**Joint actuator for hired robot arms**

**Who needs it**
- A rental firm hires out light robot arms by the week. Joints get knocked, overloaded and replugged at every hire, then sit in store.
- It wants one round joint with motor, gearing, position sensing and drive in the same body.

**Performance**
- 34 N m rated, held while turning at 100°/s; 44 N m peak; 180°/s top speed
- Payload 6.9 kg at 0.5 m, in any attitude
- Free play at 0.5 m: 0.1 mm or less
- 100 W class, drawing 126 W at most at rated torque and 100°/s, from 36 V DC ±10%

**Fit**
- 80 mm diameter, set by the arm; length up to 75 mm; mass up to 1.3 kg
- Fixed link: 80 mm register, six M3 screws on a 74 mm circle, 60° apart, with pockets 6 mm wide and 3 mm deep midway between them. It is aluminium and takes 40 W at 70 °C.
- Driven link: closed plate with its own O-ring, 60 mm register, M3 screws at 16 of 20 even places on a 54 mm circle. Its middle has a recess 40 mm wide and 3 mm deep.
- The arm's harness runs outside the joint and carries CAN, serial, and pulse and direction.

**Use and care**
- Indoors, dry, light dust, 0 to 40 °C; guarded case up to 85 °C
- Position kept for 18 months in store, on the arm's 3.6 V, 2.4 Ah cell
- A 50 N pull on the harness does no harm
- Electronics changed without opening motor or gearing; shaft bearings renewed without scrapping the gearing
- Emergency stop cuts the 36 V; gravity axes have brakes in the arm

**Business**
- 1,200 a year; works cost up to €450
- The maker is a small servo firm with machining, winding and electronics assembly. Its usual suppliers offer castings, mouldings, sheet work, pressings, forgings, gears, bearings, magnets and coatings.

---

## What the arm puts on the joint

6.9 kg at 0.5 m is 33.8 N m, so the rated torque holds the payload level. At peak, 10.2 N m is left to accelerate 1.7 kg m²: 5.9 rad/s², or 0.5 s to reach 180°/s. With the axis upright the same payload tilts the output by 34 N m.

The play limit of 0.1 mm at 0.5 m is 41 arcseconds. That and the 75 mm length decide the gearing.

## Getting 34 N m into 80 mm

| Option | At the brief's limits | Result |
|---|---|---|
| Direct drive, 46 mm gap, 21 kPa shear | 34 / (2 × 21,000 × π × 0.023²) = 0.49 m long | Too long |
| Two-stage planetary, 3 arcminutes | 0.44 mm play at 0.5 m | Too loose |
| Motor beside the gear, with belt | 69 mm motor next to an 80 mm gear | Too wide |
| Strain wave, cup type | Shaft bearing and seal lie outside the cup: about 80 mm long | Too long |
| Strain wave, hat type, motor behind | 65.5 mm long | Chosen |

A hat-shaped flexspline is open at its brim. The housing's boss therefore stands 15 mm up inside it, with front bearing and seal. At the other end the rear bearing's boss reaches into the hollow rotor.

The brim is held and the circular spline turns. With 100 and 102 teeth the ratio is 51, so 180°/s needs 1,530 rpm. No harness passes through, so the shaft is solid.

## A motor that can lose its heat

At 75% gear efficiency, peak torque needs 44 / (51 × 0.75) = 1.15 N m from the motor and rated torque 0.89 N m. An outer rotor would have a larger gap radius, but its winding heat would have to leave through the middle. An inner rotor puts the 68.9 mm stator directly into the finned housing.

- The stack is 36 sheets of 0.35 mm, 12.6 mm in all. Rated torque asks 21 kPa of shear at the 46 mm bore.
- Eighteen slots and twenty poles give 180 small cogging steps a turn.
- The air gap is 0.5 mm. Twenty magnets sit on flats, which set their pitch.
- At an estimated 0.2 N m per ampere, rated current is 4.4 A rms. Hot copper loss is 3 × 4.4² × 0.34 × 1.3 = 26 W.
- At 1,530 rpm, 10.7 V of phase EMF, 1.9 V of resistance and 3.5 V of inductance add up as vectors to 13.1 V rms, or 32 V between lines at the crest. The lowest supply is 32.4 V.

## Where 54 W goes

At 34 N m and 1,000 rpm (118°/s), copper gives 26 W, gear 23 W, iron and board 5 W. Three grooves leave 1 mm fins and bring the free surface to about 0.024 m². At an estimated 14 W/m²K that sheds 0.024 × 14 × 45 = 15 W at 85 °C.

The link takes the other 40 W through the brim and the output bearing's ring. These are 19 mm of steel of about 2,100 mm²: 0.2 K/W, or 8 K of the 15 K available; the contacts between the parts are still to be worked out. When a thermistor in the winding reads 105 °C, the drive has the arm's brake set and then cuts the current back.

## One chain of centres, and the thrust

The teeth only run true if gear and shaft share an axis. The housing's bearing seat and its 60 mm pilot are turned in one chucking. The pilot centres the brim, the brim's 62 mm collar centres the output bearing, and its 47 mm bore centres the circular spline.

- **Output bearing:** crossed rollers on a 60.6 mm circle. Tilting gives 2 × 34 / 0.0606 + 0.44 × 68 = 1.15 kN against 14.2 kN static.
- **Face screws:** the gear's reaction goes from the brim through the bearing's outer ring into the fixed link. 44 N m on the 74 mm circle is 1.19 kN. Six M3 screws at 2 kN preload and 0.15 friction hold 1.8 kN, so the link's six are enough at its face; at the brim the gear's own six help.
- **Shaft bearings:** the wave generator pushes along the shaft with up to 80 N, an estimate. The rear 6900 is held both ways; the front 6001 floats under a 40 N wave washer.
- **Grease:** a lip seal closes the output bearing, O-rings lie on both sides of the brim, and a shaft seal guards the motor. The driven link's O-ring has a groove in the output face.
- **Output cap:** the cam's disc stands 0.5 mm proud of the output face and spins at motor speed. In store and on bench runs a closed cap covers it, with a recess 44 mm wide and 3 mm deep. Four M3 screws hold it in the driven link's threads, and it comes off when the link goes on.

## Electronics and leads in the base

The encoder chip sits in the middle of the drive board, 2 mm from a magnet on the shaft's tail, so it needs no cable. The cost aim rules out a second encoder on the output. On the battery, two latches wake the controller each quarter turn, which takes 0.1 mA: 2.4 Ah / 0.1 mA is 2.7 years for one joint.

Six MOSFETs pass heat through a pad into the cover. Three phase leads and the thermistor's twin lead go through a slot in the rear plate to plugs on the board. The harness sockets look out through the cover, with at least 4 mm at each plug's ends for finger and thumb. If the supply can't absorb braking energy, a comparator shorts the windings at 42 V.

## Materials and processes at 1,200 a year

| Piece | Material | Process, and what it asks |
|---|---|---|
| Motor housing, rear plate, rear cover | Aluminium 6061-T6 | Turned, then milled, anodised; seats masked. Castings would need every seat machined anyway |
| Output cap | Aluminium 6061-T6 | Turned, four holes drilled, anodised |
| Motor shaft | Steel C45 | Turned, hardened at the seal, ground; reliefs at the shoulders |
| Rotor hub | 11SMnPb30 | Turned, flats milled, keyway broached |
| Magnet holder | Brass C360 | Turned from hexagon bar |
| Laminations, 43,200 | M270-35A | Stamped in a progressive die |
| Insulators, 2,400 | PA6-GF30 V0 | Moulded, parted on the stack's face |
| Magnetic shield | Steel DC01 | Laser cut, zinc plated |
| Thermal pad | Silicone | Die cut |
| Drive board | FR4 | Four layers, reflowed |

The matched gear set, all bearings, magnets, seals and connectors are bought. Grinding a wave cam and cutting 0.42 module teeth in house makes no sense at this volume.

## Building it and taking it apart

1. Seal, wound stator, shim and wave washer go into the housing.
2. The rotor, already in the rear plate's bearing, follows on a guide rod screwed into the shaft's end. A dowel clocks the plate so that the leads meet their slot.
3. Gear and output bearing go on the pilot; the wave generator slides onto its key, and the output cap covers it.
4. Shield, board, plugs and cover close the rear.

To change the board, unplug the harness, undo four cover screws, two inner plugs and four board screws, then recalibrate the encoder. To renew the shaft's bearings, take off the driven link and the board, unscrew the rear plate and press on the shaft's front end. The cam lands on the housing's nose after 1 mm and the shaft leaves rearward.

## Check against the brief

- **34 N m at 100°/s, case up to 85 °C, 40 °C ambient:** to be tested. Outlets total 55 W for 54 W at 118°/s. The gear's maker must confirm 34 N m as a lasting load.
- **44 N m peak:** to be tested on the motor; the gear set is rated for it.
- **180°/s:** to be tested. Only 0.3 V is in hand at low supply and rated torque, before the bridges' losses; if these use it up, each coil needs a turn less. Peak torque at this speed needs 34 V.
- **Payload 6.9 kg at 0.5 m:** to be tested for heat; the output bearing has a twelvefold reserve. Held still, one phase can take 17 of the 26 W, perhaps away from the only thermistor; the drive must allow for that.
- **Play 0.1 mm:** to be tested. The gear class promises under 20 arcseconds, or 0.05 mm.
- **100 W class, 126 W drawn:** to be tested; 93 W at the motor shaft and 124 W drawn are estimated at 118°/s. Rated torque at 180°/s takes 34 × 3.14 / 0.75 + 31 = 173 W, so it is for short moves.
- **80 mm diameter, 75 mm length:** met, 80 and 65.5 mm; 72.5 mm over the output cap's screws.
- **1.3 kg:** met. The pieces add up to about 1.14 kg, of which the output cap and its screws are 0.03 kg.
- **Link faces:** met. The gear screws' heads, 5 mm wide and 2.1 mm high, sit in the fixed link's 6 × 3 mm pockets. The driven link finds its 60 mm register and 16 free threads, and its 40 mm recess clears the 37 mm cam disc.
- **Harness signals:** to be tested with the board.
- **Light dust, 0 °C:** open until the cover's openings are sealed, then to be tested.
- **18 months in store:** open. One joint gets 2.7 years from the cell, two only 16 months. The buyer must say how many share it; with more than one, the standby current must fall.
- **50 N on the harness:** to be tested for the cable tie's grip. The 4 × 1.5 mm tie bridge sees only 50 × 5 / 8 / 1.5 = 21 MPa.
- **Knocks, overload, replugging:** not shown. The makers must give the gear's overload limit and the sockets' mating cycles, for up to 52 hires a year.
- **Emergency stop:** to be tested with the arm's brakes; the joint has none.
- **Board change:** met; the rear plate stays on. **Bearing change:** to be tested on a press.
- **€450:** not shown; quotes must be added up before release. Bar-turned housings, one encoder and the bought gear set serve it.

Weak spots; those with a remedy named stay open until it is in, and I accept the others:
- Without a cooling link, rated torque is good for about a quarter of the time. Past that the current is cut back and a level payload would sink, so at 105 °C the drive first has the arm's controller set the brake, over CAN, and cuts back only once that is confirmed. With no answer it keeps the torque up to its stop at 120 °C, and then the payload sinks; the case, by then up to 15 K hotter, can pass 85 °C. With the thermistor's lead open the drive calls the brake too, and stops once that is confirmed or after 5 s, in which the copper warms by 9 K at most; with no answer the payload sinks then as well. So the arm's brake must also set itself when the joint falls silent, which the buyer must be asked, and the stop must come down until the case keeps to 85 °C. Before release, a test with 6.9 kg held level must show that the brake grips before the torque drops.
- The cam's disc stands 0.5 mm proud and spins at motor speed, so the joint mustn't run without its driven link or the output cap. The cap is one more part to cost. It has no O-ring, so bench runs must show before release that it keeps the grease in.
- The encoder can't see the gear's wind-up.
- The cover's windows and cable-tie slots admit dust. They need seals round the plugs and the tie, which aren't in the model yet.
- Only 0.5 mm of metal separates some plate-screw heads from the cover's threads.

design.py (build123d, millimetres) builds the pieces and their assembly, and ends with product, the parts list, where each made piece names the folder of its shop programs. Its other words: bodies: what moves as one, the first standing still; joins: how the copies of a body hold; joints: a tree, each at 0 in the pose drawn; couples: gears, screws, belts and cables; cables: drawn only; order: each copy with the way it comes from, and how far; show: about six seconds of the product at work; part_of: the larger machine; in_place: wound, tied or threaded where it sits; yearly: how many are made in a year; spec: the ratings, loads, sizes and flows of such a product; drives: what moves each axis; tools: tool points with their payload; unit: two parts of one bought reducer or screw; tolerances: datums, sizes and fits that matter, by piece. Part 1 of 2:

FILE: design.py
"""Strain wave joint actuator, size 17: 36 V, 100 W, 51 to 1, 34 N m, with encoder and servo drive in its base."""
import math

from build123d import *


# ---- Outside
OD = 80
EDGE = 0.3  # broken edges, which mark the seams
LEAD = 0.5  # lead-in of bores and spigots
COVER_H, PLATE_H, HOUSING_H = 7.5, 6.5, 24.5
GROOVES, GROOVE_W, GROOVE_D, GROOVE_PITCH, GROOVE_Z, FIN_EDGE = 3, 3, 74, 4, 3.5, 0.2  # cooling grooves
FIXED_PCD, FIXED_HOLES, FIXED_ANGLE = 74, 12, 15  # fixed face of a size 17 hat gear; every second hole has a screw
WINDOWS, WINDOW_W, WINDOW_H, WINDOW_PCD, WINDOW_ANGLE = 4, 6.5, 3.5, 76, 60  # under the brim's screws
HEAD_RELIEF = 0.7  # at the back of each window, for the head of the brim's screw
PLATE_SCREW_ANGLES = (65.5, 117.5, 245.5, 297.5)  # their holes open into the lowest groove
COVER_SCREW_ANGLES = (111, 157, 291, 337)
NOTCH_W, NOTCH_H = 5.5, 2.3  # for the cover's pan heads

# ---- Threads: diameter and pitch, and clearance holes
M25, M3, M5 = (2.5, 0.45), (3, 0.5), (5, 0.8)
M25_CLEAR, M3_CLEAR = 2.9, 3.5
DRILL_POINT = 140
GEAR_SCREW_L, SHORT_SCREW_L, PLATE_SCREW_L, COVER_SCREW_L = 25, 8, 6, 10
FLAT_HEAD_D, FLAT_HEAD_H = 5.6, 1.65  # DIN 965 M3
FLAT_HEAD_RIM = FLAT_HEAD_H - (FLAT_HEAD_D - M3[0]) / 2  # stands proud of the brim, which has no room for a wider countersink

# ---- Output bearing, 47 x 80 x 17
RING_H, BEARING_H, RING_BORE, INNER_OD, INNER_BORE, INNER_LIFT = 16, 17, 61.2, 60, 47, 0.5
ROLLERS, ROLLER_D, ROLLER_PCD, ROLLER_Z = 42, 4.4, 60.6, 6
PLUG_D, PLUG_PIN_D, PLUG_PIN_L = 5, 1.5, 11  # the rollers' loading plug
LIP_OD, LIP_H, LIP_SUNK = 68, 3.5, 0.3
OUTPUT_PCD, OUTPUT_HOLES, OUTPUT_ANGLE, RING_TAP = 54, 20, 3, 6  # output face of a size 17 hat gear

# ---- Strain wave gear
FLEX_TEETH, SPLINE_TEETH = 100, 102
RATIO = SPLINE_TEETH / (SPLINE_TEETH - FLEX_TEETH)  # the brim is held, the circular spline turns
WAVE = 0.42  # how far the oval stands out along the key: one module
KEY_ANGLE = -30
TOOTH_H, TOOTH_ROOT, TOOTH_TIP, TOOTH_PLAY, TOOTH_L = 0.7, 0.92, 0.27, 0.08, 7.5  # straight flanks
BRIM_T, BRIM_BORE, DIAPHRAGM_Z, FLEX_WALL, FLEX_RIM, FLEX_KNEE, FLEX_H = 3, 60, 2.4, 0.3, 0.45, 1.5, 26.2
SPLINE_OD, SPLINE_H, SPLINE_PILOT = 60, 6.5, 2
SPLINE_SCREWS, SPLINE_SCREW_ANGLE, SINK_W, SINK_H = 4, 75, 5.8, 3.2
FACE_GROOVE_ID, FACE_GROOVE_OD, FACE_GROOVE_H = 44.8, 46.4, 0.6  # for the O-ring of the driven link
WAVE_BORE, WAVE_OD, WAVE_W, WAVE_RACE, BALLS, BALL_D = 30, 40, 6, 1, 23, 3.5  # flexible bearing
CAGE_W, CAGE_H = 1.8, 3.8
ORING_ID, ORING_CORD, ORING_W, ORING_H = 64, 1, 1.5, 0.78  # either side of the brim
REGISTER_D, REGISTER_H, REGISTER_DEPTH, INNER_RELIEF_D = 62, 1.2, 1.5, 59  # the brim's ground collar centres the output bearing

# ---- Wave cam
CAM_DISC_D, CAM_DISC_T, CAM_RECESS_D, CAM_RECESS_H, CAM_RECESS_R, CAM_BORE, CAM_BORE_EDGE = 37, 1.3, 20, 3.5, 0.8, 10, 0.2
CAM_H, CAM_HUB_D = 11, 25  # the hub lands on the housing's nose when the shaft is pressed out
CAP_H, CAP_ROOM_D, CAP_ROOM_H, CAP_SCREWS, CAP_SCREW_L = 4.5, 44, 3, 4, 16  # the output cap covers the spinning cam in store and on the bench
KEY_W, KEY_SHAFT, KEY_HUB, CAM_KEY_L, HUB_KEY_L = 3, 1.8, 1.4, 6, 6  # DIN 6885 keys and keyway depths

# ---- Motor, 18 slots and 20 poles
STATOR_SEAT, STATOR_OD, STATOR_BORE, SHEET_T, SHEETS = 69, 68.9, 46, 0.35, 36
STACK = SHEETS * SHEET_T
SLOTS, TOOTH_W, TIP_R, YOKE_R, MOUTH_W, SLOT_FILLET = 18, 3.4, 23.9, 32, 2, 0.4
LUG_ANGLE, LUG_R, LUG_D, LUG_WAY_D = 60, 33.5, 3.8, 4  # a round lug on the stack is keyed in the housing
PEGS, PEG_R, PEG_HOLE, PEG_D, PEG_L = 3, 32.7, 1.4, 1.1, 1.4  # the holes also line up the sheets in the stacking jig
LINER_T, LANE, COIL_BUILD, COIL_GAP, COIL_BEND = 0.2, 1.5, 2.3, 0.1, 1.9  # the lane between two coils passes the winding needle
INSULATOR_OD, INSULATOR_T, INSULATOR_FILLET, INSULATOR_CORNER, POST_R, POST_T, POST_W = 67, 0.8, 0.25, 3, 23.2, 1, 6
INSULATOR_H, INSULATOR_ARM = INSULATOR_T + COIL_BUILD, TOOTH_W + 2 * LINER_T
ARM_EDGE_R = 0.7  # the wire bends round these edges of the insulator's arms
GATE_FLAT_R = 33  # a flat on the insulator's wall keeps the gate's stub off the housing
LINKS_ID, LINKS_OD, LINKS_T = 49, 60, 1.5
NTC_R, NTC_W, NTC_L, NTC_ANGLE = 30.9, 1.5, 6, 180 / SLOTS  # the thermistor lies in a lane
POLES, MAGNET_T, MAGNET_W, MAGNET_EDGE, AIR_GAP, BOND = 20, 2, 6.2, 0.15, 0.5, 0.03
MAGNET_OD = STATOR_BORE - 2 * AIR_GAP
RIM_AF, RIM_ID, RIM_LIP_D, RIM_LIP_T = MAGNET_OD - 2 * (MAGNET_T + BOND), 37, 43, 0.8  # the rim has a flat for each magnet
HUB_D, HUB_BORE, HUB_L, WEB_T, WEB_HOLES, WEB_HOLE_D = 18, 13, 7.5, 2, 6, 6
WEB_HOLE_PCD = (HUB_D + RIM_ID) / 2

# ---- Motor shaft and what it runs in
FRONT_BEARING, REAR_BEARING = (12, 28, 8), (10, 22, 6)  # 6001 and 6900: bore, outside, width
SHIELD_SUNK = 0.4
SPACER_OD, SPACER_T = 18, 1
SPRING_OD, SPRING_ID, SPRING_T, SPRING_H = 27.6, 23, 0.3, 1.4  # wave washer, 3.4 high when free
SHIM_ID, SHIM_T = 20, 0.5
SEAL_OD, SEAL_W, SEAL_SUNK, SEAL_LEAD = 22, 5, 0.3, 1
SEAL_LAND_D = 11.97  # the front bearing passes over it without marking it
CLIP_T, CLIP_GROOVE_D, CLIP_GROOVE_W, CLIP_LAND = 1, 23, 1.1, 1.6  # DIN 472, for a bore of 22
CLIP_B, CLIP_LUG, CLIP_HOLE, CLIP_GAP = 2.5, 4.2, 2, 5.1
SEAT_PRESS, SEAT_PLAY, SEAT_FLOAT = 0.005, 0.006, 0.014  # on the diameter: the middles of a journal's k5, the fixed seat's H6 and the floating seat's G6
SNUG, SLIP = 0.01, 0.02  # the middles of a pilot's h6 and g6
FRONT_SEAT_D, REAR_SEAT_D = FRONT_BEARING[1] + SEAT_FLOAT, REAR_BEARING[1] + SEAT_PLAY
SHAFT_NECK_D, COLLAR_D, COLLAR_T, SHORT, RELIEF_W, RELIEF_H = 13, 15.5, 2, 0.3, 1, 0.2
END_TAP, END_DRILL, STUD_TAP, STUD_DRILL = 6, 7.5, 11.5, 13
HOLDER_AF, HOLDER_HEX, HOLDER_H, HOLDER_FACE_D = 13, 3, 3.85, 12.6  # brass magnet holder
HOLDER_PILOT_D, HOLDER_PILOT_L, HOLDER_BORE_L, STUD_NECK_D, STUD_NECK_L, STUD_L = 7, 2, 2.5, 3.8, 1.6, 10
SENSOR_MAGNET_D, SENSOR_MAGNET_H, SENSOR_POCKET_D, SENSOR_GAP = 6, 1.5, 6.1, 2  # 43 mT at the die; the chip takes 30 to 50

# ---- Inside of the housing, the rear plate and the cover
STATOR_DEPTH, COIL_ROOM_D, CEILING, STATOR_RELIEF = 19.3, 67.4, 23, 0.15
PILOT_H, BOSS_D, NOSE_D, NOSE_BORE, BOSS_WALL, NOSE_WALL, BOSS_FILLET = 1.5, 33, 27, 18, 2.1, 1.3, 1
GEAR_TAP, GEAR_DRILL, PLATE_TAP, PLATE_DRILL = 6.8, 7.6, 4.5, 5.3
SPIGOT_D, BOARD_ROOM_D, BOARD_SEAT, PLATE_FLOOR, EAR_D, EAR_GAP_W, EAR_ARC = 69, 67, 2.5, 6, 56, 10, 17
PLATE_BOSS_D, PLATE_BORE, PLATE_SINK_D, PLATE_SINK_H = 27, 19.5, 4.8, 3.8
DOWEL_ANGLE, DOWEL_D, DOWEL_L, DOWEL_PROUD, DOWEL_HOLE, DOWEL_DEPTH = 200, 2, 6, 2, 2.2, 2.3  # clocks the rear plate on the housing
LEAD_R, LEAD_SLOT_L, LEAD_SLOT_W = 28.5, 16, 7  # the slot lies on the x axis, and passes the motor plug
LEAD_D, LEAD_PITCH, LEAD_BEND, LEAD_Y, LEAD_LOOP_Y, NTC_LEAD_D = 1.3, 1.4, 4, 3, -1.5, 1.2
SHIELD_T, SHIELD_PLAY = 0.5, 0.4
COVER_FLOOR, COVER_ROOM_D, LAND_Y, LAND_H, COVER_FILLET = 1.5, 66, -14, 5.8, 6
PORTS, PORT_PLAY, PORT_GRIP, PORT_R = (("Power socket",), ("Signal socket", "Battery socket")), 1.2, 4.5, 2  # room for finger and thumb at each plug's ends
TIE_Y, TIE_PITCH, TIE_SLOT_L, TIE_SLOT_W = -10, 7.5, 5, 3.5  # a cable tie round the bridge between two slots takes the harness's pull off the plugs
PAD_L, PAD_W, PAD_T, PAD_R = 36, 6, 2, 1  # squeezed by a fifth

# ---- Drive board; places are x and y of the product
BOARD_D, BOARD_T, BOARD_HOLE, BOARD_PCD, BOARD_SCREW_ANGLES = 66, 1.6, 2.7, 61, (80, 150, 215, 325)
BOARD_NOTCH_R, BOARD_FILLET = 27.5, 2
BRIDGES_X, BRIDGE_Y, FET_OFFSET, FET_W, FET_H = (12.5, 0, -12.5), -22, 2.3, 3.3, 1
CHIP_L, CHIP_W, CHIP_H = 4.9, 3.9, 1.65  # SO-8
SOCKETS = {  # middle, body, pins (across, along, pitch)
    "Power socket": ((-14.5, 12.5), (12.4, 5.75, 7), (4, 1, 2.5)),  # JST XH
    "Signal socket": ((-9, 22.5), (11.9, 5, 6.5), (5, 2, 2)),  # JST PHD
    "Battery socket": ((4, 22.5), (5.9, 4.5, 6), (2, 1, 2)),  # JST PH
}
SOCKET_WALL, SOCKET_FLOOR, SOCKET_PIN, SOCKET_KEY = 0.6, 1.6, 0.6, 1.2
PHASE_AT, PHASE_PITCH, PHASE_PIN, PHASE_HOLE = (18.5, -9.2), 3.5, 1.6, 1.9  # MR30 motor socket: its middle pad
PHASE_W, PHASE_H, PHASE_BACK, PHASE_MOUTH, PHASE_NOSE, PHASE_GRIP = 11.6, 5.2, 4.15, 13.25, 5.5, 6.5
NTC_AT, NTC_SOCKET, NTC_PLUG, NTC_NOSE = (16.5, 22), (4.05, 5.75, 4.25), (5.7, 3.75, 3), 2.6  # JST GH for the thermistor; its mouth faces +x
NTC_PITCH, NTC_BLADE, NTC_GRIP = 1.25, 0.3, 0.04

# ---- Levels above the rear face
Z_PLATE = COVER_H
Z_HOUSING = Z_PLATE + PLATE_H
Z_BRIM = Z_HOUSING + HOUSING_H
Z_RING = Z_BRIM + BRIM_T
Z_SPLINE = Z_RING + BEARING_H
Z_OUTPUT = Z_SPLINE + SPLINE_H
Z_CAM = Z_OUTPUT + 0.5 - CAM_H  # its disc stands 0.5 proud
Z_WAVE = Z_CAM + CAM_H - CAM_DISC_T - WAVE_W
Z_SHAFT_END = Z_CAM + CAM_H - CAM_RECESS_H
Z_STACK = Z_HOUSING + STATOR_DEPTH - STACK
Z_LINKS = Z_STACK - INSULATOR_H
Z_FRONT = Z_HOUSING + CEILING
Z_HUB = Z_FRONT - SPACER_T - HUB_L
Z_BOARD = Z_PLATE + BOARD_SEAT
Z_PARTS = Z_BOARD - BOARD_T  # the board's face toward the cover
Z_HOLDER = Z_BOARD + CHIP_H + SENSOR_GAP
Z_REAR = Z_HOLDER + HOLDER_H
Z_SHAFT = Z_REAR + REAR_BEARING[2]  # the shoulder on the rear bearing

# ---- Heights within pieces
FRONT_SEAT_TOP = CEILING + FRONT_BEARING[2] + SPRING_H + SHIM_T
SEAL_SEAT_TOP = FRONT_SEAT_TOP + SEAL_SUNK + SEAL_W
BOSS_TOP, NOSE_TOP = FRONT_SEAT_TOP + BOSS_WALL, SEAL_SEAT_TOP + NOSE_WALL
REAR_SEAT = Z_REAR - Z_PLATE
CLIP_Z = REAR_SEAT + REAR_BEARING[2]
PLATE_TOP = CLIP_Z + CLIP_GROOVE_W + CLIP_LAND
SHAFT_TAIL, SHAFT_COLLAR, SHAFT_CAM, SHAFT_END = SHORT - REAR_BEARING[2], Z_HUB - Z_SHAFT, Z_CAM - Z_SHAFT, Z_SHAFT_END - Z_SHAFT
SHAFT_STEP, SHAFT_SEAL = SHAFT_COLLAR + HUB_L - SHORT, Z_FRONT + FRONT_BEARING[2] - Z_SHAFT
HUB_KEY_Z = (SHAFT_COLLAR + SHAFT_STEP) / 2
JOURNALS = [  # ground diameter, from, to
    (REAR_BEARING[0] + SEAT_PRESS, SHAFT_TAIL, -RELIEF_W),
    (HUB_BORE - SLIP, SHAFT_COLLAR + RELIEF_W, SHAFT_STEP),
    (FRONT_BEARING[0] + SEAT_PRESS, SHAFT_STEP + RELIEF_W, SHAFT_SEAL),
    (SEAL_LAND_D, SHAFT_SEAL + RELIEF_W, SHAFT_CAM),
    (CAM_BORE - SLIP, SHAFT_CAM + RELIEF_W, SHAFT_END),
]
RIM_FOOT, RIM_TOP = Z_STACK - Z_HUB, Z_STACK + STACK - Z_HUB  # the magnets stand level with the stack
OVAL_OFFSET = 2 * WAVE / (2 - math.sqrt(2))  # of the centres of an oval's four arcs
ORING_R = (ORING_ID + ORING_CORD) / 2
FLEX_ROOT_D = WAVE_OD + 2 * FLEX_RIM
SPLINE_TIP_D = FLEX_ROOT_D + 2 * (WAVE + TOOTH_PLAY)

UP, DOWN = (Align.CENTER, Align.CENTER, Align.MIN), (Align.CENTER, Align.CENTER, Align.MAX)


def polar(r, angle):
    return r * math.cos(math.radians(angle)), r * math.sin(math.radians(angle))


def spaced(count, first=0):
    return [first + 360 * k / count for k in range(count)]


def around(pcd, angles, z=0, flip=False):
    """Places on a bolt circle, with x pointing outward."""
    return [Rot(0, 0, a) * Location((pcd / 2, 0, z), (180 * flip, 0, 0)) for a in angles]


def section(*corners):
    """Half section of a round piece, from diameters and heights."""
    with BuildSketch(Plane.XZ) as half:
        Polygon(*[(d / 2, z) for d, z in corners], align=None)
    return half.sketch


def rims(piece, *corners):
    """The round edges at these diameters and heights."""
    circles = piece.edges().filter_by(GeomType.CIRCLE)
    return [e for e in circles if any(abs(2 * e.radius - d) < 1e-4 and (e.arc_center - Vector(0, 0, z)).length < 1e-4 for d, z in corners)]


def tapped_hole(thread, tapped, drilled):
    """A blind tapped hole, downward from z = 0."""
    d, core = thread[0], thread[0] - thread[1]
    point = core / 2 / math.tan(math.radians(DRILL_POINT / 2))
    with BuildPart() as hole:
        revolve(section((0, 0), (d, 0), (d, -tapped), (core, -tapped), (core, -drilled), (0, -drilled - point)), Axis.Z)
    return hole.part


def open_slot(width, z):
    """A round-ended slot from the origin outward along x."""
    with BuildSketch(Plane.XY.offset(z)) as slot:
        with Locations((width / 2, 0)):
            SlotCenterToCenter(width, width)
    return slot.sketch


def oval_line(d, wave=WAVE):
    """Four tangent arcs of mean diameter d, with the long axis along x."""
    c = OVAL_OFFSET * wave / WAVE
    with BuildLine() as line:
        for k in range(4):
            centre, r = (polar(c, 90 * k), d / 2 + wave - c) if k % 2 == 0 else (polar(-c, 90 * k), d / 2 - wave + c)
            CenterArc(centre, r, 90 * k - 45, 90)
    return line.wire()


def oval(d, z=0, wave=WAVE):
    return Pos(0, 0, z) * Face(oval_line(d, wave))


def along_oval(d, count):
    """Places at even steps round an oval, from the end of its long axis, with x pointing outward."""
    line = oval_line(d)
    start = line.param_at_point((d / 2 + WAVE, 0))
    steps = [(start + k / count) % 1 for k in range(count)]
    return [Location(line @ s, math.degrees(math.atan2(-(line % s).X, (line % s).Y))) for s in steps]


def ear_gaps():
    """First and last angle of each pocket between the ears that carry the board."""
    ears = [*BOARD_SCREW_ANGLES, BOARD_SCREW_ANGLES[0] + 360]
    return [(a + EAR_ARC, b - EAR_ARC) for a, b in zip(ears, ears[1:])]


def board_room(play=0):
    """Outline of the room between the board and the rear plate's web."""
    with BuildSketch() as room:
        Circle(EAR_D / 2 - play)
        for first, last in ear_gaps():
            SlotArc(Edge.make_circle((BOARD_ROOM_D - EAR_GAP_W) / 2, start_angle=first, end_angle=last), EAR_GAP_W - 2 * play)
    return room.sketch


def slot_corners():
    """A stator slot about the x axis: x, y and the corner's radius."""
    c, s = polar(1, 180 / SLOTS)
    flank = lambda r: (r * c + TOOTH_W / 2 * s, r * s - TOOTH_W / 2 * c, SLOT_FILLET)
    half = [(STATOR_BORE / 2 - 1, MOUTH_W / 2, 0), ((TIP_R - MOUTH_W / 2 * s) / c, MOUTH_W / 2, SLOT_FILLET / 2), flank(TIP_R), flank(YOKE_R)]
    return [(x, -y, r) for x, y, r in half] + [(YOKE_R / c, 0, 0)] + half[::-1]


def stator_slot():
    corners = slot_corners()
    with BuildSketch() as slot:
        Polygon(*[c[:2] for c in corners], align=None)
        for x, y, r in corners:
            if r:
                fillet(slot.vertices().sort_by_distance((x, y))[0], r)
    return slot.sketch


def ports():
    """Middle, length and width of each window in the cover."""
    windows = []
    for names in PORTS:
        ends = [SOCKETS[name][0][0] + side * (SOCKETS[name][1][0] / 2 + PORT_GRIP) for name in names for side in (-1, 1)]
        (_, y), (_, width, _), _ = SOCKETS[names[0]]
        windows.append((((min(ends) + max(ends)) / 2, y), max(ends) - min(ends), width + 2 * PORT_PLAY))
    return windows


# ======== Housings
def make_motor_housing():
    pilot, top, seat = BRIM_BORE - SNUG, HOUSING_H + PILOT_H, FRONT_SEAT_D
    undercut, grooves = STATOR_SEAT + 2 * STATOR_RELIEF, [GROOVE_Z + k * GROOVE_PITCH for k in range(GROOVES)]
    with BuildPart() as housing:
        revolve(section(
            (STATOR_SEAT, 0), (OD, 0), (OD, HOUSING_H), (pilot, HOUSING_H), (pilot, top), (BOSS_D, top), (BOSS_D, BOSS_TOP), (NOSE_D, BOSS_TOP), (NOSE_D, NOSE_TOP),
            (NOSE_BORE, NOSE_TOP), (NOSE_BORE, SEAL_SEAT_TOP), (SEAL_OD, SEAL_SEAT_TOP), (SEAL_OD, FRONT_SEAT_TOP), (seat, FRONT_SEAT_TOP), (seat, CEILING),
            (COIL_ROOM_D, CEILING), (COIL_ROOM_D, STATOR_DEPTH),
            (undercut, STATOR_DEPTH), (undercut, STATOR_DEPTH - RELIEF_W), (STATOR_SEAT, STATOR_DEPTH - RELIEF_W)), Axis.Z)
        for z in grooves:
            revolve(section((GROOVE_D, z), (OD, z), (OD, z + GROOVE_W), (GROOVE_D, z + GROOVE_W)), Axis.Z, mode=Mode.SUBTRACT)
        chamfer(rims(housing, *[(OD, z + side) for z in grooves for side in (0, GROOVE_W)]), FIN_EDGE)
        chamfer(rims(housing, (OD, 0), (OD, HOUSING_H), (STATOR_SEAT, 0), (pilot, top), (SEAL_OD, FRONT_SEAT_TOP)), EDGE)
        chamfer(rims(housing, (BOSS_D, BOSS_TOP), (NOSE_D, NOSE_TOP), (seat, CEILING)), LEAD)
        fillet(rims(housing, (BOSS_D, top)), BOSS_FILLET)
        fillet(rims(housing, (COIL_ROOM_D, CEILING)), LEAD)
        with Locations(polar(LUG_R, LUG_ANGLE)):  # way for the stack's lug
            Cylinder(LUG_WAY_D / 2, STATOR_DEPTH, align=UP, mode=Mode.SUBTRACT)
        for place in around(WINDOW_PCD, spaced(WINDOWS, WINDOW_ANGLE)):
            extrude(place * open_slot(WINDOW_W, HOUSING_H), -WINDOW_H, mode=Mode.SUBTRACT)
        for place in around(FIXED_PCD, spaced(WINDOWS, WINDOW_ANGLE)):
            extrude(place * open_slot(WINDOW_W, HOUSING_H), -HEAD_RELIEF, mode=Mode.SUBTRACT)
        with Locations(*around(FIXED_PCD, spaced(FIXED_HOLES, FIXED_ANGLE), HOUSING_H)):
            add(tapped_hole(M3, GEAR_TAP, GEAR_DRILL), mode=Mode.SUBTRACT)
        with Locations(*around(FIXED_PCD, PLATE_SCREW_ANGLES, flip=True)):
            add(tapped_hole(M25, PLATE_TAP, PLATE_DRILL), mode=Mode.SUBTRACT)
        with Locations(polar(FIXED_PCD / 2, DOWEL_ANGLE)):
            Cylinder(DOWEL_HOLE / 2, DOWEL_DEPTH, align=UP, mode=Mode.SUBTRACT)
    return housing.part


def make_rear_plate():
    pilot, spigot, web, seat = STATOR_SEAT - SLIP, SPIGOT_D - 2 * SLIP, PLATE_H + PILOT_H, REAR_SEAT_D
    with BuildPart() as plate:
        revolve(section(
            (BOARD_ROOM_D, -PILOT_H), (spigot, -PILOT_H), (spigot, 0), (OD, 0), (OD, PLATE_H), (pilot, PLATE_H), (pilot, web), (PLATE_BOSS_D, web), (PLATE_BOSS_D, PLATE_TOP),
            (seat, PLATE_TOP), (seat, CLIP_Z + CLIP_GROOVE_W), (CLIP_GROOVE_D, CLIP_Z + CLIP_GROOVE_W), (CLIP_GROOVE_D, CLIP_Z), (seat, CLIP_Z), (seat, REAR_SEAT),
            (PLATE_BORE, REAR_SEAT), (PLATE_BORE, PLATE_FLOOR), (EAR_D, PLATE_FLOOR), (EAR_D, BOARD_SEAT), (BOARD_ROOM_D, BOARD_SEAT)), Axis.Z)
        chamfer(rims(plate, (OD, 0), (OD, PLATE_H), (spigot, -PILOT_H), (pilot, web), (PLATE_BOSS_D, PLATE_TOP)), EDGE)
        chamfer(rims(plate, (seat, PLATE_TOP)), LEAD)
        fillet(rims(plate, (PLATE_BOSS_D, web)), BOSS_FILLET)
        extrude(Pos(0, 0, BOARD_SEAT) * board_room(), PLATE_FLOOR - BOARD_SEAT, mode=Mode.SUBTRACT)
        with BuildSketch(Plane.XY.offset(PLATE_FLOOR)):  # way for the motor leads
            with Locations((LEAD_R, 0)):
                SlotOverall(LEAD_SLOT_L, LEAD_SLOT_W, rotation=90)
        extrude(amount=web - PLATE_FLOOR, mode=Mode.SUBTRACT)
        with Locations(*around(FIXED_PCD, PLATE_SCREW_ANGLES, flip=True)):
            CounterBoreHole(M25_CLEAR / 2, PLATE_SINK_D / 2, PLATE_SINK_H)
        with Locations(*around(FIXED_PCD, COVER_SCREW_ANGLES), *around(BOARD_PCD, BOARD_SCREW_ANGLES)):
            Hole(M25[0] / 2)
        with Locations(polar(FIXED_PCD / 2, DOWEL_ANGLE)):
            Hole(DOWEL_D / 2)
    return plate.part


def make_rear_cover():
    with BuildPart() as cover:
        revolve(section((0, 0), (OD, 0), (OD, COVER_H), (SPIGOT_D, COVER_H), (SPIGOT_D, LAND_H), (0, LAND_H)), Axis.Z)
        chamfer(rims(cover, (OD, 0), (OD, COVER_H), (SPIGOT_D, COVER_H)), EDGE)
        with BuildSketch(Plane.XY.offset(LAND_H)) as pocket:  # what stays of the floor is the land that cools the MOSFETs
            Circle(COVER_ROOM_D / 2)
            with Locations((0, LAND_Y)):
                Rectangle(OD, OD, align=(Align.CENTER, Align.MAX), mode=Mode.SUBTRACT)
            fillet(pocket.vertices().group_by(Axis.Y)[0], COVER_FILLET)
        extrude(amount=COVER_FLOOR - LAND_H, mode=Mode.SUBTRACT)
        with BuildSketch():
            for at, length, width in ports():
                with Locations(at):
                    RectangleRounded(length, width, PORT_R)
            with Locations((0, TIE_Y)), GridLocations(TIE_PITCH, 0, 2, 1):
                SlotOverall(TIE_SLOT_L, TIE_SLOT_W, rotation=90)
        extrude(amount=COVER_FLOOR, mode=Mode.SUBTRACT)
        for place in around(FIXED_PCD, COVER_SCREW_ANGLES):
            extrude(place * open_slot(NOTCH_W, 0), NOTCH_H, mode=Mode.SUBTRACT)
        with Locations(*around(FIXED_PCD, COVER_SCREW_ANGLES)):
            Hole(M25_CLEAR / 2)
    return cover.part


def make_output_cap():
    """Guards the wave cam until the driven link takes its place."""
    with BuildPart() as cap:
        revolve(section((0, CAP_ROOM_H), (CAP_ROOM_D, CAP_ROOM_H), (CAP_ROOM_D, 0), (SPLINE_OD, 0), (SPLINE_OD, CAP_H), (0, CAP_H)), Axis.Z)
        chamfer(rims(cap, (SPLINE_OD, 0), (SPLINE_OD, CAP_H)), FIN_EDGE)
        with Locations(*around(OUTPUT_PCD, spaced(CAP_SCREWS, OUTPUT_ANGLE))):
            Hole(M3_CLEAR / 2)
    return cap.part


# ======== Rotor
def relief(journal):
    """Diameter of the grinding relief at a journal's shoulder."""
    return round(journal, 1) - 2 * RELIEF_H


def make_motor_shaft():
    tail = JOURNALS[0][0]
    outline = [(tail, SHAFT_TAIL), (tail, -RELIEF_W), (relief(tail), -RELIEF_W), (relief(tail), 0), (SHAFT_NECK_D, 0),
               (SHAFT_NECK_D, SHAFT_COLLAR - COLLAR_T), (COLLAR_D, SHAFT_COLLAR - COLLAR_T), (COLLAR_D, SHAFT_COLLAR)]
    for d, start, end in JOURNALS[1:]:
        outline += [(relief(d), start - RELIEF_W), (relief(d), start), (d, start), (d, end)]
    with BuildPart() as shaft:
        revolve(section((0, SHAFT_TAIL), *outline, (0, SHAFT_END)), Axis.Z)
        with Locations(Location((0, 0, SHAFT_TAIL), (180, 0, 0))):  # pilot and thread for the magnet holder
            Cylinder(HOLDER_PILOT_D / 2, HOLDER_BORE_L, align=DOWN, mode=Mode.SUBTRACT)
            add(tapped_hole(M5, STUD_TAP, STUD_DRILL), mode=Mode.SUBTRACT)
        with Locations((0, 0, SHAFT_END)):
            add(tapped_hole(M3, END_TAP, END_DRILL), mode=Mode.SUBTRACT)
        chamfer(rims(shaft, (JOURNALS[0][0], SHAFT_TAIL), (HOLDER_PILOT_D, SHAFT_TAIL), (JOURNALS[1][0], SHAFT_STEP), (JOURNALS[-1][0], SHAFT_END), (M3[0], SHAFT_END)), EDGE)
        lip_lead = section((SEAL_LAND_D - 2 * EDGE, SHAFT_CAM), (SEAL_LAND_D, SHAFT_CAM), (SEAL_LAND_D, SHAFT_CAM - SEAL_LEAD))
        revolve(lip_lead, Axis.Z, mode=Mode.SUBTRACT)
        with BuildSketch(Plane.YZ.offset(CAM_BORE / 2 - KEY_SHAFT)):  # the cam's keyway runs out at the end
            with Locations((0, SHAFT_END)):
                SlotOverall(2 * CAM_KEY_L, KEY_W, rotation=90)
        with BuildSketch(Plane.YZ.offset(HUB_BORE / 2 - KEY_SHAFT)):
            with Locations((0, HUB_KEY_Z)):
                SlotOverall(HUB_KEY_L, KEY_W, rotation=90)
        extrude(amount=KEY_W, mode=Mode.SUBTRACT)
    return shaft.part


def make_rotor_hub():
    foot = RIM_FOOT - RIM_LIP_T
    with BuildPart() as hub:
        revolve(section((HUB_BORE, 0), (RIM_ID, 0), (RIM_ID, foot), (RIM_LIP_D, foot), (RIM_LIP_D, RIM_TOP),
                        (RIM_ID, RIM_TOP), (RIM_ID, WEB_T), (HUB_D, WEB_T), (HUB_D, HUB_L), (HUB_BORE, HUB_L)), Axis.Z)
        with BuildSketch(Plane.XY.offset(RIM_FOOT)):  # the flats set the magnets' pitch
            Circle(RIM_LIP_D)
            RegularPolygon(RIM_AF / 2, POLES, major_radius=False, rotation=180 / POLES, mode=Mode.SUBTRACT)
        extrude(amount=STACK, mode=Mode.SUBTRACT)
        chamfer(rims(hub, (HUB_BORE, 0), (RIM_ID, foot), (HUB_D, HUB_L)), EDGE)
        fillet(rims(hub, (HUB_D, WEB_T), (RIM_ID, WEB_T)), BOSS_FILLET)
        with PolarLocations(WEB_HOLE_PCD / 2, WEB_HOLES, 180 / WEB_HOLES):
            Hole(WEB_HOLE_D / 2)
        Box(HUB_BORE / 2 + KEY_HUB, KEY_W, HUB_L, align=(Align.MIN, Align.CENTER, Align.MIN), mode=Mode.SUBTRACT)
    return hub.part


def make_rotor_magnet():
    """Flat on the hub, round toward the stator; it fills its flat but for 0.14 a side."""
    with BuildPart() as magnet:
        with BuildSketch():
            Circle(MAGNET_OD / 2)
            with Locations((MAGNET_OD / 2 - MAGNET_T, 0)):
                Rectangle(2 * MAGNET_T, MAGNET_W, align=(Align.MIN, Align.CENTER), mode=Mode.INTERSECT)
        extrude(amount=STACK)
        chamfer(magnet.edges().filter_by(Axis.Z), MAGNET_EDGE)
    return magnet.part


def make_magnet_holder():
    pilot, neck, tip = HOLDER_PILOT_D - SLIP, HOLDER_H + SHORT + HOLDER_PILOT_L, HOLDER_H + SHORT + STUD_L
    with BuildPart() as holder:
        with BuildSketch():
            RegularPolygon(HOLDER_AF / 2, 6, major_radius=False)
        extrude(amount=HOLDER_HEX)
        revolve(section((0, HOLDER_HEX), (HOLDER_FACE_D, HOLDER_HEX), (HOLDER_FACE_D, HOLDER_H), (pilot, HOLDER_H), (pilot, neck), (STUD_NECK_D, neck),
                        (STUD_NECK_D, neck + STUD_NECK_L), (M5[0], neck + STUD_NECK_L), (M5[0], tip), (0, tip)), Axis.Z)
        chamfer(rims(holder, (pilot, neck)), EDGE)
        chamfer(rims(holder, (M5[0], tip)), LEAD)
        Cylinder(SENSOR_POCKET_D / 2, SENSOR_MAGNET_H, align=UP, mode=Mode.SUBTRACT)
    return holder.part


def make_key(length, open_end):
    """Lies along z, with its floor on x = 0; an open end is square and lies at z = 0."""
    with BuildPart() as key:
        with BuildSketch(Plane.YZ):
            SlotOverall(length * (1 + open_end), KEY_W, rotation=90)
        extrude(amount=KEY_W)
        if open_end:
            split(bisect_by=Plane.XY, keep=Keep.BOTTOM)
    return key.part


# ======== Stator
def make_stator_lamination():
    slot = stator_slot()
    with BuildPart() as sheet:
        with BuildSketch():
            Circle(STATOR_OD / 2)
            with Locations(polar(LUG_R, LUG_ANGLE)):
                Circle(LUG_D / 2)
            Circle(STATOR_BORE / 2, mode=Mode.SUBTRACT)
            with PolarLocations(0, SLOTS, 180 / SLOTS):
                add(slot, mode=Mode.SUBTRACT)
            with PolarLocations(PEG_R, PEGS):
                Circle(PEG_HOLE / 2, mode=Mode.SUBTRACT)
        extrude(amount=SHEET_T)
    return sheet.part


def make_stator_insulator():
    outward = (Align.MIN, Align.CENTER)
    with BuildPart() as insulator:
        with BuildSketch() as wall:  # outer wall, and the posts that keep the coils out of the bore
            Circle(INSULATOR_OD / 2)
            RegularPolygon(YOKE_R, SLOTS, major_radius=False, rotation=180 / SLOTS, mode=Mode.SUBTRACT)
            fillet(wall.face().inner_wires()[0].vertices(), INSULATOR_CORNER)
            with Locations((-GATE_FLAT_R, 0)):
                Rectangle(POST_W, INSULATOR_OD, align=(Align.MAX, Align.CENTER), mode=Mode.SUBTRACT)
            with PolarLocations(POST_R, SLOTS):
                Rectangle(POST_T, POST_W, align=outward)
        extrude(amount=INSULATOR_H)
        with BuildSketch():  # an arm over each tooth
            with PolarLocations(POST_R, SLOTS):
                Rectangle(YOKE_R - POST_R, INSULATOR_ARM, align=outward)
        extrude(amount=INSULATOR_T)
        top_edges = lambda length: [edge for edge in insulator.edges().filter_by_position(Axis.Z, INSULATOR_T, INSULATOR_T) if math.isclose(edge.length, length)]
        fillet(top_edges(YOKE_R - POST_R - POST_T), ARM_EDGE_R)
        fillet(top_edges(INSULATOR_ARM - 2 * ARM_EDGE_R), INSULATOR_FILLET)  # the arms' roots
        with PolarLocations(PEG_R, PEGS):
            Cylinder(PEG_D / 2, PEG_L, align=DOWN)
    return insulator.part


def make_slot_liner():
    """Paper that lines a slot about the x axis, from one side of its mouth to the other; the insulators' arms hold it in."""
    slot, lip = stator_slot(), slot_corners()[1][0]
    with BuildPart() as liner:
        with BuildSketch():
            add(slot)
            add(Face(slot.wire().offset_2d(-LINER_T)), mode=Mode.SUBTRACT)
            Rectangle(2 * (lip + MOUTH_W), MOUTH_W + 4 * LINER_T, mode=Mode.SUBTRACT)
        extrude(amount=STACK)
    return liner.part


def make_stator_coil():
    with BuildPart() as coil:
        for r in (POST_R + POST_T + COIL_GAP, YOKE_R - LINER_T - COIL_GAP):
            with BuildSketch(Plane.YZ.offset(r)):
                RectangleRounded(2 * r * math.tan(math.pi / SLOTS) - LANE / math.cos(math.pi / SLOTS), STACK + 2 * INSULATOR_H, COIL_BEND)
        loft()
        with BuildSketch(Plane.YZ):
            RectangleRounded(INSULATOR_ARM, STACK + 2 * INSULATOR_T, ARM_EDGE_R)
        extrude(amount=YOKE_R, mode=Mode.SUBTRACT)
    return coil.part


def make_coil_links():
    """Three jumpers and the star point in sleeves of 1.3, laced side by side; they cross in the lanes between the coils. Drawn as one ring"""
    with BuildPart() as links:
        with BuildSketch(Plane.XZ):
            with Locations(((LINKS_ID + LINKS_OD) / 4, -LINKS_T / 2)):
                SlotOverall((LINKS_OD - LINKS_ID) / 2, LINKS_T)
        revolve(axis=Axis.Z)
    return links.part


def make_thermistor():
    with BuildPart() as thermistor:
        with BuildSketch():
            RectangleRounded(NTC_W, LANE, EDGE)
        extrude(amount=NTC_L)
    return thermistor.part


# ======== Strain wave gear, bought as a matched set with its wave generator, and fitted to its output bearing by its maker
def make_flexspline():
    """Drawn as the wave generator bends it, with the long axis along x."""
    outer, top, knee, band = WAVE_OD + 2 * FLEX_WALL, DIAPHRAGM_Z + FLEX_WALL, DIAPHRAGM_Z + FLEX_WALL + FLEX_KNEE, FLEX_H - TOOTH_L
    collar, collar_top = REGISTER_D - SNUG, BRIM_T + REGISTER_H
    with BuildPart() as hat:
        with BuildSketch(Plane.XZ) as brim:
            Polygon((BRIM_BORE / 2, 0), (OD / 2, 0), (OD / 2, BRIM_T), (collar / 2, BRIM_T), (collar / 2, collar_top), (BRIM_BORE / 2, collar_top), (BRIM_BORE / 2, top),
                    (outer / 2, top), (outer / 2, knee), (WAVE_OD / 2, knee), (WAVE_OD / 2, DIAPHRAGM_Z), (BRIM_BORE / 2, DIAPHRAGM_Z), align=None)
            with Locations((ORING_R, 0)):
                Rectangle(ORING_W, 2 * ORING_H, mode=Mode.SUBTRACT)
            fillet(brim.vertices().sort_by_distance((WAVE_OD / 2, DIAPHRAGM_Z))[0], FLEX_KNEE)
            fillet(brim.vertices().sort_by_distance((outer / 2, top))[0], FLEX_KNEE - FLEX_WALL)
        revolve(axis=Axis.Z)
        chamfer(rims(hat, (OD, 0), (OD, BRIM_T), (BRIM_BORE, 0)), FIN_EDGE)
        chamfer(rims(hat, (collar, collar_top)), EDGE)
        loft([oval(outer, knee, wave=0), oval(outer, band)], ruled=True)
        loft([oval(WAVE_OD, knee, wave=0), oval(WAVE_OD, band)], ruled=True, mode=Mode.SUBTRACT)
        with BuildSketch(Plane.XY.offset(band)):
            add(oval(FLEX_ROOT_D))
            with Locations(*along_oval(FLEX_ROOT_D, FLEX_TEETH)):
                Polygon((-FIN_EDGE, 0), (0, -TOOTH_ROOT / 2), (TOOTH_H, -TOOTH_TIP / 2), (TOOTH_H, TOOTH_TIP / 2), (0, TOOTH_ROOT / 2), align=None)
            add(oval(WAVE_OD), mode=Mode.SUBTRACT)
        extrude(amount=TOOTH_L)
        with PolarLocations(FIXED_PCD / 2, FIXED_HOLES, FIXED_ANGLE - KEY_ANGLE):
            Hole(M3_CLEAR / 2)
        with Locations(*around(FIXED_PCD, spaced(WINDOWS, WINDOW_ANGLE - KEY_ANGLE), flip=True)):
            CounterSinkHole(M3_CLEAR / 2, FLAT_HEAD_D / 2, counter_sink_angle=90)
    return hat.part


def make_circular_spline():
    pilot, screws = INNER_BORE - SNUG, spaced(SPLINE_SCREWS, SPLINE_SCREW_ANGLE)
    with BuildPart() as spline:
        revolve(section((SPLINE_TIP_D, -SPLINE_PILOT), (pilot, -SPLINE_PILOT), (pilot, 0), (SPLINE_OD, 0), (SPLINE_OD, SPLINE_H),
                        (FACE_GROOVE_OD, SPLINE_H), (FACE_GROOVE_OD, SPLINE_H - FACE_GROOVE_H), (FACE_GROOVE_ID, SPLINE_H - FACE_GROOVE_H),
                        (FACE_GROOVE_ID, SPLINE_H), (SPLINE_TIP_D, SPLINE_H)), Axis.Z)
        chamfer(rims(spline, (SPLINE_OD, 0), (SPLINE_OD, SPLINE_H), (pilot, -SPLINE_PILOT)), FIN_EDGE)
        with BuildSketch(Plane.XY.offset(-SPLINE_PILOT)):
            with PolarLocations(SPLINE_TIP_D / 2, SPLINE_TEETH, KEY_ANGLE):
                Polygon((-FIN_EDGE, 0), (-0.02, -TOOTH_ROOT / 2), (TOOTH_H, -TOOTH_TIP / 2), (TOOTH_H, TOOTH_TIP / 2), (-0.02, TOOTH_ROOT / 2), align=None)
        extrude(amount=SPLINE_PILOT + SPLINE_H, mode=Mode.SUBTRACT)
        with Locations(*around(OUTPUT_PCD, spaced(OUTPUT_HOLES, OUTPUT_ANGLE), SPLINE_H)):
            CounterSinkHole(M3_CLEAR / 2, M3_CLEAR / 2 + FIN_EDGE, counter_sink_angle=90)
        for place in around(OUTPUT_PCD, screws):
            extrude(place * open_slot(SINK_W, SPLINE_H), -SINK_H, mode=Mode.SUBTRACT)
    return spline.part


def make_wave_cam():
    floor, disc = CAM_H - CAM_RECESS_H, CAM_H - CAM_DISC_T
    with BuildPart() as cam:
        extrude(oval(WAVE_BORE, disc - WAVE_W), WAVE_W)
        chamfer(cam.edges().group_by(Axis.Z)[0], EDGE)
        Cylinder(CAM_HUB_D / 2, disc, align=UP)
        with Locations((0, 0, CAM_H)):
            Cylinder(CAM_DISC_D / 2, CAM_DISC_T, align=DOWN)
            CounterBoreHole(CAM_BORE / 2, CAM_RECESS_D / 2, CAM_RECESS_H)
        fillet(rims(cam, (CAM_RECESS_D, floor)), CAM_RECESS_R)
        chamfer(rims(cam, (CAM_DISC_D, CAM_H), (CAM_RECESS_D, CAM_H), (CAM_HUB_D, 0)), EDGE)
        chamfer(rims(cam, (CAM_BORE, 0), (CAM_BORE, floor)), CAM_BORE_EDGE)
        Box(CAM_BORE / 2 + KEY_HUB, KEY_W, floor, align=(Align.MIN, Align.CENTER, Align.MIN), mode=Mode.SUBTRACT)
    return cam.part


def make_wave_race(inside, outside):
    """A ring of the flexible bearing, as it sits on the cam."""
    track = oval_line((WAVE_BORE + WAVE_OD) / 2)
    with BuildPart() as race:
        extrude(oval(outside), WAVE_W)
        extrude(oval(inside), WAVE_W, mode=Mode.SUBTRACT)
        with BuildSketch(Plane(track @ 0 + Vector(0, 0, WAVE_W / 2), z_dir=track % 0)):
            Circle(BALL_D / 2 + SLIP)
        sweep(path=Pos(0, 0, WAVE_W / 2) * track, is_frenet=True, mode=Mode.SUBTRACT)
    return race.part


def make_wave_balls(play=0):
    with BuildPart() as balls:
        with Locations((0, 0, WAVE_W / 2)), Locations(*along_oval((WAVE_BORE + WAVE_OD) / 2, BALLS)):
            Sphere(BALL_D / 2 + play)
    return balls.part


def make_wave_cage():
    track = (WAVE_BORE + WAVE_OD) / 2
    with BuildPart() as cage:
        extrude(oval(track + CAGE_W, FIN_EDGE), CAGE_H)
        extrude(oval(track - CAGE_W, FIN_EDGE), CAGE_H, mode=Mode.SUBTRACT)
        add(make_wave_balls(SLIP), mode=Mode.SUBTRACT)
    return cage.part


# ======== Crossed roller bearing, bought
def raceway():
    reach = (ROLLER_D + SLIP) * math.sqrt(2)
    return section((ROLLER_PCD - reach, ROLLER_Z), (ROLLER_PCD, ROLLER_Z - reach / 2), (ROLLER_PCD + reach, ROLLER_Z), (ROLLER_PCD, ROLLER_Z + reach / 2))


def outer_ring_blank():
    seat, inner, outer = RING_H - LIP_SUNK - LIP_H, 2 * ORING_R - ORING_W, 2 * ORING_R + ORING_W
    with BuildPart() as ring:
        revolve(section((RING_BORE, REGISTER_DEPTH), (REGISTER_D, REGISTER_DEPTH), (REGISTER_D, 0), (inner, 0), (inner, ORING_H), (outer, ORING_H), (outer, 0),
                        (OD, 0), (OD, RING_H), (LIP_OD, RING_H), (LIP_OD, seat), (RING_BORE, seat)), Axis.Z)
        chamfer(rims(ring, (OD, 0), (OD, RING_H), (LIP_OD, RING_H)), EDGE)
        revolve(raceway(), Axis.Z, mode=Mode.SUBTRACT)
        with Locations((0, FIXED_PCD / 2)):
            Cylinder(PLUG_PIN_D / 2, PLUG_PIN_L, align=UP, mode=Mode.SUBTRACT)
    return ring.part


def make_outer_ring():
    with BuildPart() as ring:
        add(outer_ring_blank())
        with Locations(Location((0, 0, ROLLER_Z), (90, 0, 0))):
            Cylinder(PLUG_D / 2, OD, align=DOWN, mode=Mode.SUBTRACT)
        with Locations(*around(FIXED_PCD, spaced(FIXED_HOLES, FIXED_ANGLE), RING_H)):
            CounterSinkHole(M3_CLEAR / 2, M3_CLEAR / 2 + FIN_EDGE, counter_sink_angle=90)
        with Locations(*around(FIXED_PCD, spaced(WINDOWS, WINDOW_ANGLE), flip=True)):
            add(tapped_hole(M3, RING_TAP, RING_TAP + 1), mode=Mode.SUBTRACT)
    return ring.part


def make_loading_plug():
    with BuildPart() as plug:
        add(outer_ring_blank())
        with Locations(Location((0, 0, ROLLER_Z), (90, 0, 0))):
            Cylinder(PLUG_D / 2, OD, align=DOWN, mode=Mode.INTERSECT)
    return plug.part


def make_inner_ring():
    step = REGISTER_H + INNER_LIFT  # clears the brim's collar
    with BuildPart() as ring:
        revolve(section((INNER_BORE, INNER_LIFT), (INNER_RELIEF_D, INNER_LIFT), (INNER_RELIEF_D, step), (INNER_OD, step), (INNER_OD, BEARING_H), (INNER_BORE, BEARING_H)), Axis.Z)
        chamfer(rims(ring, (INNER_BORE, INNER_LIFT), (INNER_RELIEF_D, INNER_LIFT), (INNER_OD, BEARING_H), (INNER_BORE, BEARING_H)), EDGE)
        revolve(raceway(), Axis.Z, mode=Mode.SUBTRACT)
        with Locations(*around(OUTPUT_PCD, spaced(OUTPUT_HOLES, OUTPUT_ANGLE), BEARING_H)):
            add(tapped_hole(M3, RING_TAP, RING_TAP + 1), mode=Mode.SUBTRACT)
    return ring.part


def make_crossed_rollers():
    with BuildPart() as rollers:
        for k, place in enumerate(around(ROLLER_PCD, spaced(ROLLERS), ROLLER_Z)):
            with Locations(place * Rot(0, 45 * (-1) ** k, 0)):
                Cylinder(ROLLER_D / 2, ROLLER_D - 0.1)
    return rollers.part


def make_lip_seal(bore, outside, width):
    """Closed face on z = 0, open side and lip toward +z."""
    across = lambda share, up: (bore + share * (outside - bore), up * width)
    with BuildPart() as seal:
        revolve(section(across(0.08, 0), across(0.95, 0), across(1, 0.08), across(1, 0.92), across(0.93, 1), across(0.75, 1), across(0.72, 0.3), across(0.4, 0.3),
                        across(0.36, 0.5), across(0.5, 0.6), across(0.5, 0.8), across(0.3, 0.95), across(0, 0.72), across(0.18, 0.3), across(0, 0.08)), Axis.Z)
    return seal.part


# ======== Drive electronics
def make_drive_board():
    """Its top, with the power parts, faces the cover; so its y and its angles run against the product's."""
    with BuildPart() as board:
        with BuildSketch():
            Circle(BOARD_D / 2)
            with Locations((BOARD_NOTCH_R, 0)):
                RectangleRounded(LEAD_SLOT_L, LEAD_SLOT_L, BOARD_FILLET, align=(Align.MIN, Align.CENTER), mode=Mode.SUBTRACT)
        extrude(amount=BOARD_T)
        with Locations(*around(BOARD_PCD, [-a for a in BOARD_SCREW_ANGLES])):
            Hole(BOARD_HOLE / 2)
        with Locations((PHASE_AT[0], -PHASE_AT[1])), GridLocations(PHASE_PITCH, 0, 3, 1):
            Hole(PHASE_HOLE / 2)
    return board.part


def make_magnetic_shield():
    with BuildPart() as shield:
        with BuildSketch():
            add(board_room(SHIELD_PLAY))
            Circle(PLATE_BORE / 2, mode=Mode.SUBTRACT)
            with Locations((LEAD_R - LEAD_SLOT_W / 2, 0)):
                RectangleRounded(LEAD_SLOT_L, LEAD_SLOT_L, LEAD_SLOT_W / 2, align=(Align.MIN, Align.CENTER), mode=Mode.SUBTRACT)
        extrude(amount=SHIELD_T)
    return shield.part


def make_thermal_pad():
    with BuildPart() as pad:
        with BuildSketch():
            RectangleRounded(PAD_L, PAD_W, PAD_R)
        extrude(amount=PAD_T)
    return pad.part


def make_chip(length, width, height):
    with BuildPart() as chip:
        Box(width, length, height, align=UP)
        chamfer(chip.edges().group_by(Axis.Z)[-1], 0.1)
    return chip.part


def make_socket(name):
    _, (length, width, height), (across, rows, pitch) = SOCKETS[name]
    with BuildPart() as socket:
        Box(length, width, height, align=UP)
        with Locations((0, 0, SOCKET_FLOOR)):
            Box(length - 2 * SOCKET_WALL, width - 2 * SOCKET_WALL, height, align=UP, mode=Mode.SUBTRACT)
            with Locations((0, width / 2)):  # the plug's key goes here
                Box(pitch * (across - 1) + SOCKET_KEY, 2 * SOCKET_KEY, height, align=UP, mode=Mode.SUBTRACT)
            with GridLocations(pitch, pitch, across, rows):
                Box(SOCKET_PIN, SOCKET_PIN, height - SOCKET_FLOOR - 1, align=UP)
    return socket.part


def phase_shell(y, wall):
    """Section of the motor plug and its socket; two cut corners key them."""
    with BuildSketch(Plane.XZ.offset(y)) as shell:
        with Locations((0, PHASE_H / 2)):
            Rectangle(PHASE_W - 2 * wall, PHASE_H - 2 * wall)
        chamfer(shell.vertices().group_by(Axis.X)[-1], SOCKET_KEY)
    return shell.sketch

def make_motor_socket():
    with BuildPart() as socket:
        extrude(phase_shell(PHASE_BACK, 0), PHASE_MOUTH - PHASE_BACK)
        extrude(phase_shell(PHASE_MOUTH, SOCKET_WALL), -PHASE_NOSE, mode=Mode.SUBTRACT)
        with GridLocations(PHASE_PITCH, 0, 3, 1):
            Cylinder(PHASE_PIN / 2 + FIN_EDGE, (PHASE_H + PHASE_PIN) / 2 + FIN_EDGE, align=UP)
        with BuildSketch(Plane.XZ):
            with Locations((0, PHASE_H / 2)), GridLocations(PHASE_PITCH, 0, 3, 1):
                Circle(PHASE_PIN / 2)
        extrude(amount=PHASE_MOUTH - 1)
    return socket.part


def make_motor_plug():
    with BuildPart() as plug:
        extrude(phase_shell(PHASE_MOUTH, 0), PHASE_GRIP)
        extrude(phase_shell(PHASE_MOUTH, SOCKET_WALL), -PHASE_NOSE)
        with BuildSketch(Plane.XZ.offset(PHASE_MOUTH)):
            with Locations((0, PHASE_H / 2)), GridLocations(PHASE_PITCH, 0, 3, 1):
                Circle(PHASE_PIN / 2)
        extrude(amount=-PHASE_NOSE, mode=Mode.SUBTRACT)
    return plug.part


def thermistor_shell():
    """Section of the thermistor's plug, in its socket's mouth; the latch's rib keys them."""
    _, width, height = NTC_PLUG
    with BuildSketch(Plane.YZ) as shell:
        with Locations((0, NTC_SOCKET[2] / 2)):
            Rectangle(width, height)
        with Locations((0, NTC_SOCKET[2])):
            Rectangle(SOCKET_KEY, NTC_SOCKET[2] / 2, align=(Align.CENTER, Align.MAX))
    return shell.sketch


def make_thermistor_socket():
    with BuildPart() as socket:
        Box(*NTC_SOCKET, align=(Align.MAX, Align.CENTER, Align.MIN))
        extrude(thermistor_shell(), NTC_NOSE, dir=(-1, 0, 0), mode=Mode.SUBTRACT)
        with Locations((-NTC_NOSE, 0, NTC_SOCKET[2] / 2)), GridLocations(0, NTC_PITCH, 1, 2):
            Box(NTC_NOSE - LEAD, NTC_BLADE, 3 * NTC_BLADE, align=(Align.MIN, Align.CENTER, Align.CENTER))
    return socket.part


def make_thermistor_plug():
    with BuildPart() as plug:
        extrude(Pos(-NTC_NOSE, 0) * thermistor_shell(), NTC_PLUG[0], dir=(1, 0, 0))
        with Locations((-NTC_NOSE, 0, NTC_SOCKET[2] / 2)), GridLocations(0, NTC_PITCH, 1, 2):  # contacts, which grip the socket's blades
            Box(NTC_NOSE, NTC_BLADE - NTC_GRIP, 3 * NTC_BLADE, align=(Align.MIN, Align.CENTER, Align.CENTER), mode=Mode.SUBTRACT)
    return plug.part


# ======== Standard parts
def make_ring(bore, outside, height, edge=0):
    with BuildPart() as ring:
        Cylinder(outside / 2, height, align=UP)
        if bore:
            Hole(bore / 2)
        if edge:
            chamfer(ring.edges().filter_by(GeomType.CIRCLE), edge)
    return ring.part


def ball_circle(bearing):
    """Pitch diameter of a ball bearing, and the diameter of its balls."""
    bore, outside, _ = bearing
    return (bore + outside) / 2, 0.28 * (outside - bore)


def ball_bearing_ring(bearing, inside, outside):
    pitch, ball = ball_circle(bearing)
    with BuildPart() as ring:
        add(make_ring(inside, outside, bearing[2], EDGE))
        with Locations((0, 0, bearing[2] / 2)):
            Torus(pitch / 2, ball / 2, mode=Mode.SUBTRACT)
    return ring.part


def make_inner_race(bearing):
    pitch, ball = ball_circle(bearing)
    return ball_bearing_ring(bearing, bearing[0], pitch - 0.62 * ball)


def make_outer_race(bearing):
    (pitch, ball), width = ball_circle(bearing), bearing[2]
    with BuildPart() as ring:
        add(ball_bearing_ring(bearing, pitch + 0.7 * ball, bearing[1]))
        with Locations((0, 0, width / 2)):
            Torus((pitch + SLIP * 2) / 2, ball / 2)
        with Locations((0, 0, SHIELD_SUNK), (0, 0, width - SHIELD_SUNK - EDGE)):
            add(make_ring(pitch - 0.5 * ball, pitch + ball, EDGE))
    return ring.part


def make_o_ring():
    with BuildPart() as ring:
        Torus(ORING_R, ORING_CORD / 2)
    return ring.part


def make_wave_washer():
    rise = (SPRING_H - SPRING_T) / 2
    edge = lambda d: Edge.make_spline([(*polar(d / 2, a), rise + polar(rise, 3 * a)[0]) for a in spaced(36)], periodic=True)
    with BuildPart() as washer:
        extrude(Face.make_surface_from_curves(edge(SPRING_ID), edge(SPRING_OD)), SPRING_T, dir=(0, 0, 1))
    return washer.part


def make_circlip():
    outer, across = CLIP_GROOVE_D / 2, CLIP_GAP / 2 + CLIP_HOLE
    reach = outer - CLIP_LUG + CLIP_HOLE
    turn = math.asin(across / reach)
    with BuildPart() as clip:
        with BuildSketch() as flat:
            Circle(outer + CLIP_B)
            with Locations((0, -0.2 * CLIP_B)):
                Circle(outer - 0.8 * CLIP_B, mode=Mode.SUBTRACT)
            with Locations(Rot(0, 0, math.degrees(turn)) * Pos(-CLIP_GAP / 4, -outer)):
                Rectangle(2 * CLIP_HOLE + CLIP_GAP / 2, 2 * CLIP_LUG)
            mirror(about=Plane.YZ)
            Circle(outer, mode=Mode.INTERSECT)
            Rectangle(CLIP_GAP, 2 * outer, align=(Align.CENTER, Align.MAX), mode=Mode.SUBTRACT)
            fillet(flat.vertices(), 0.2 * CLIP_B)
            with Locations(*[(side * across, -reach * math.cos(turn)) for side in (-1, 1)]):
                Circle(CLIP_HOLE / 2, mode=Mode.SUBTRACT)
        extrude(amount=CLIP_T)
    return clip.part


def cross_recess(d):
    """A cross recess for a screw of diameter d, downward from z = 0."""
    with BuildPart() as recess:
        Box(2 * d, 0.25 * d, d, align=DOWN)
        Box(0.25 * d, 2 * d, d, align=DOWN)
        Cone(0.2 * d, 0.58 * d, 0.55 * d, align=DOWN, mode=Mode.INTERSECT)
    return recess.part


def make_cap_screw(d, length, head, socket):
    with BuildPart() as screw:
        revolve(section((0, -length), (d, -length), (d, 0), (head, 0), (head, d), (0, d)), Axis.Z)
        chamfer(rims(screw, (d, -length), (head, d)), 0.1 * d)
        with BuildSketch(Plane.XY.offset(d)):
            RegularPolygon(socket / 2, 6, major_radius=False)
        extrude(amount=-0.55 * d, mode=Mode.SUBTRACT)
    return screw.part


def make_pan_screw(d, length, head, height):
    with BuildPart() as screw:
        revolve(section((0, -length), (d, -length), (d, 0), (head, 0), (head, height), (0, height)), Axis.Z)
        chamfer(rims(screw, (d, -length)), 0.1 * d)
        fillet(rims(screw, (head, height)), 0.55 * height)
        with Locations((0, 0, height)):
            add(cross_recess(d), mode=Mode.SUBTRACT)
    return screw.part


def make_flat_screw(d, length):
    with BuildPart() as screw:
        revolve(section((0, -length), (d, -length), (d, -FLAT_HEAD_H), (FLAT_HEAD_D, -FLAT_HEAD_RIM), (FLAT_HEAD_D, 0), (0, 0)), Axis.Z)
        chamfer(rims(screw, (d, -length)), 0.1 * d)
        add(cross_recess(d), mode=Mode.SUBTRACT)
    return screw.part


GEAR_SCREW_ANGLES = spaced(FIXED_HOLES, FIXED_ANGLE)[1::2]
FETS = [(x + side * FET_OFFSET, BRIDGE_Y) for x in BRIDGES_X for side in (1, -1)]  # high and low side of each phase

level = lambda z, flip=False: Location((0, 0, z), (180 * flip, 0, 0))
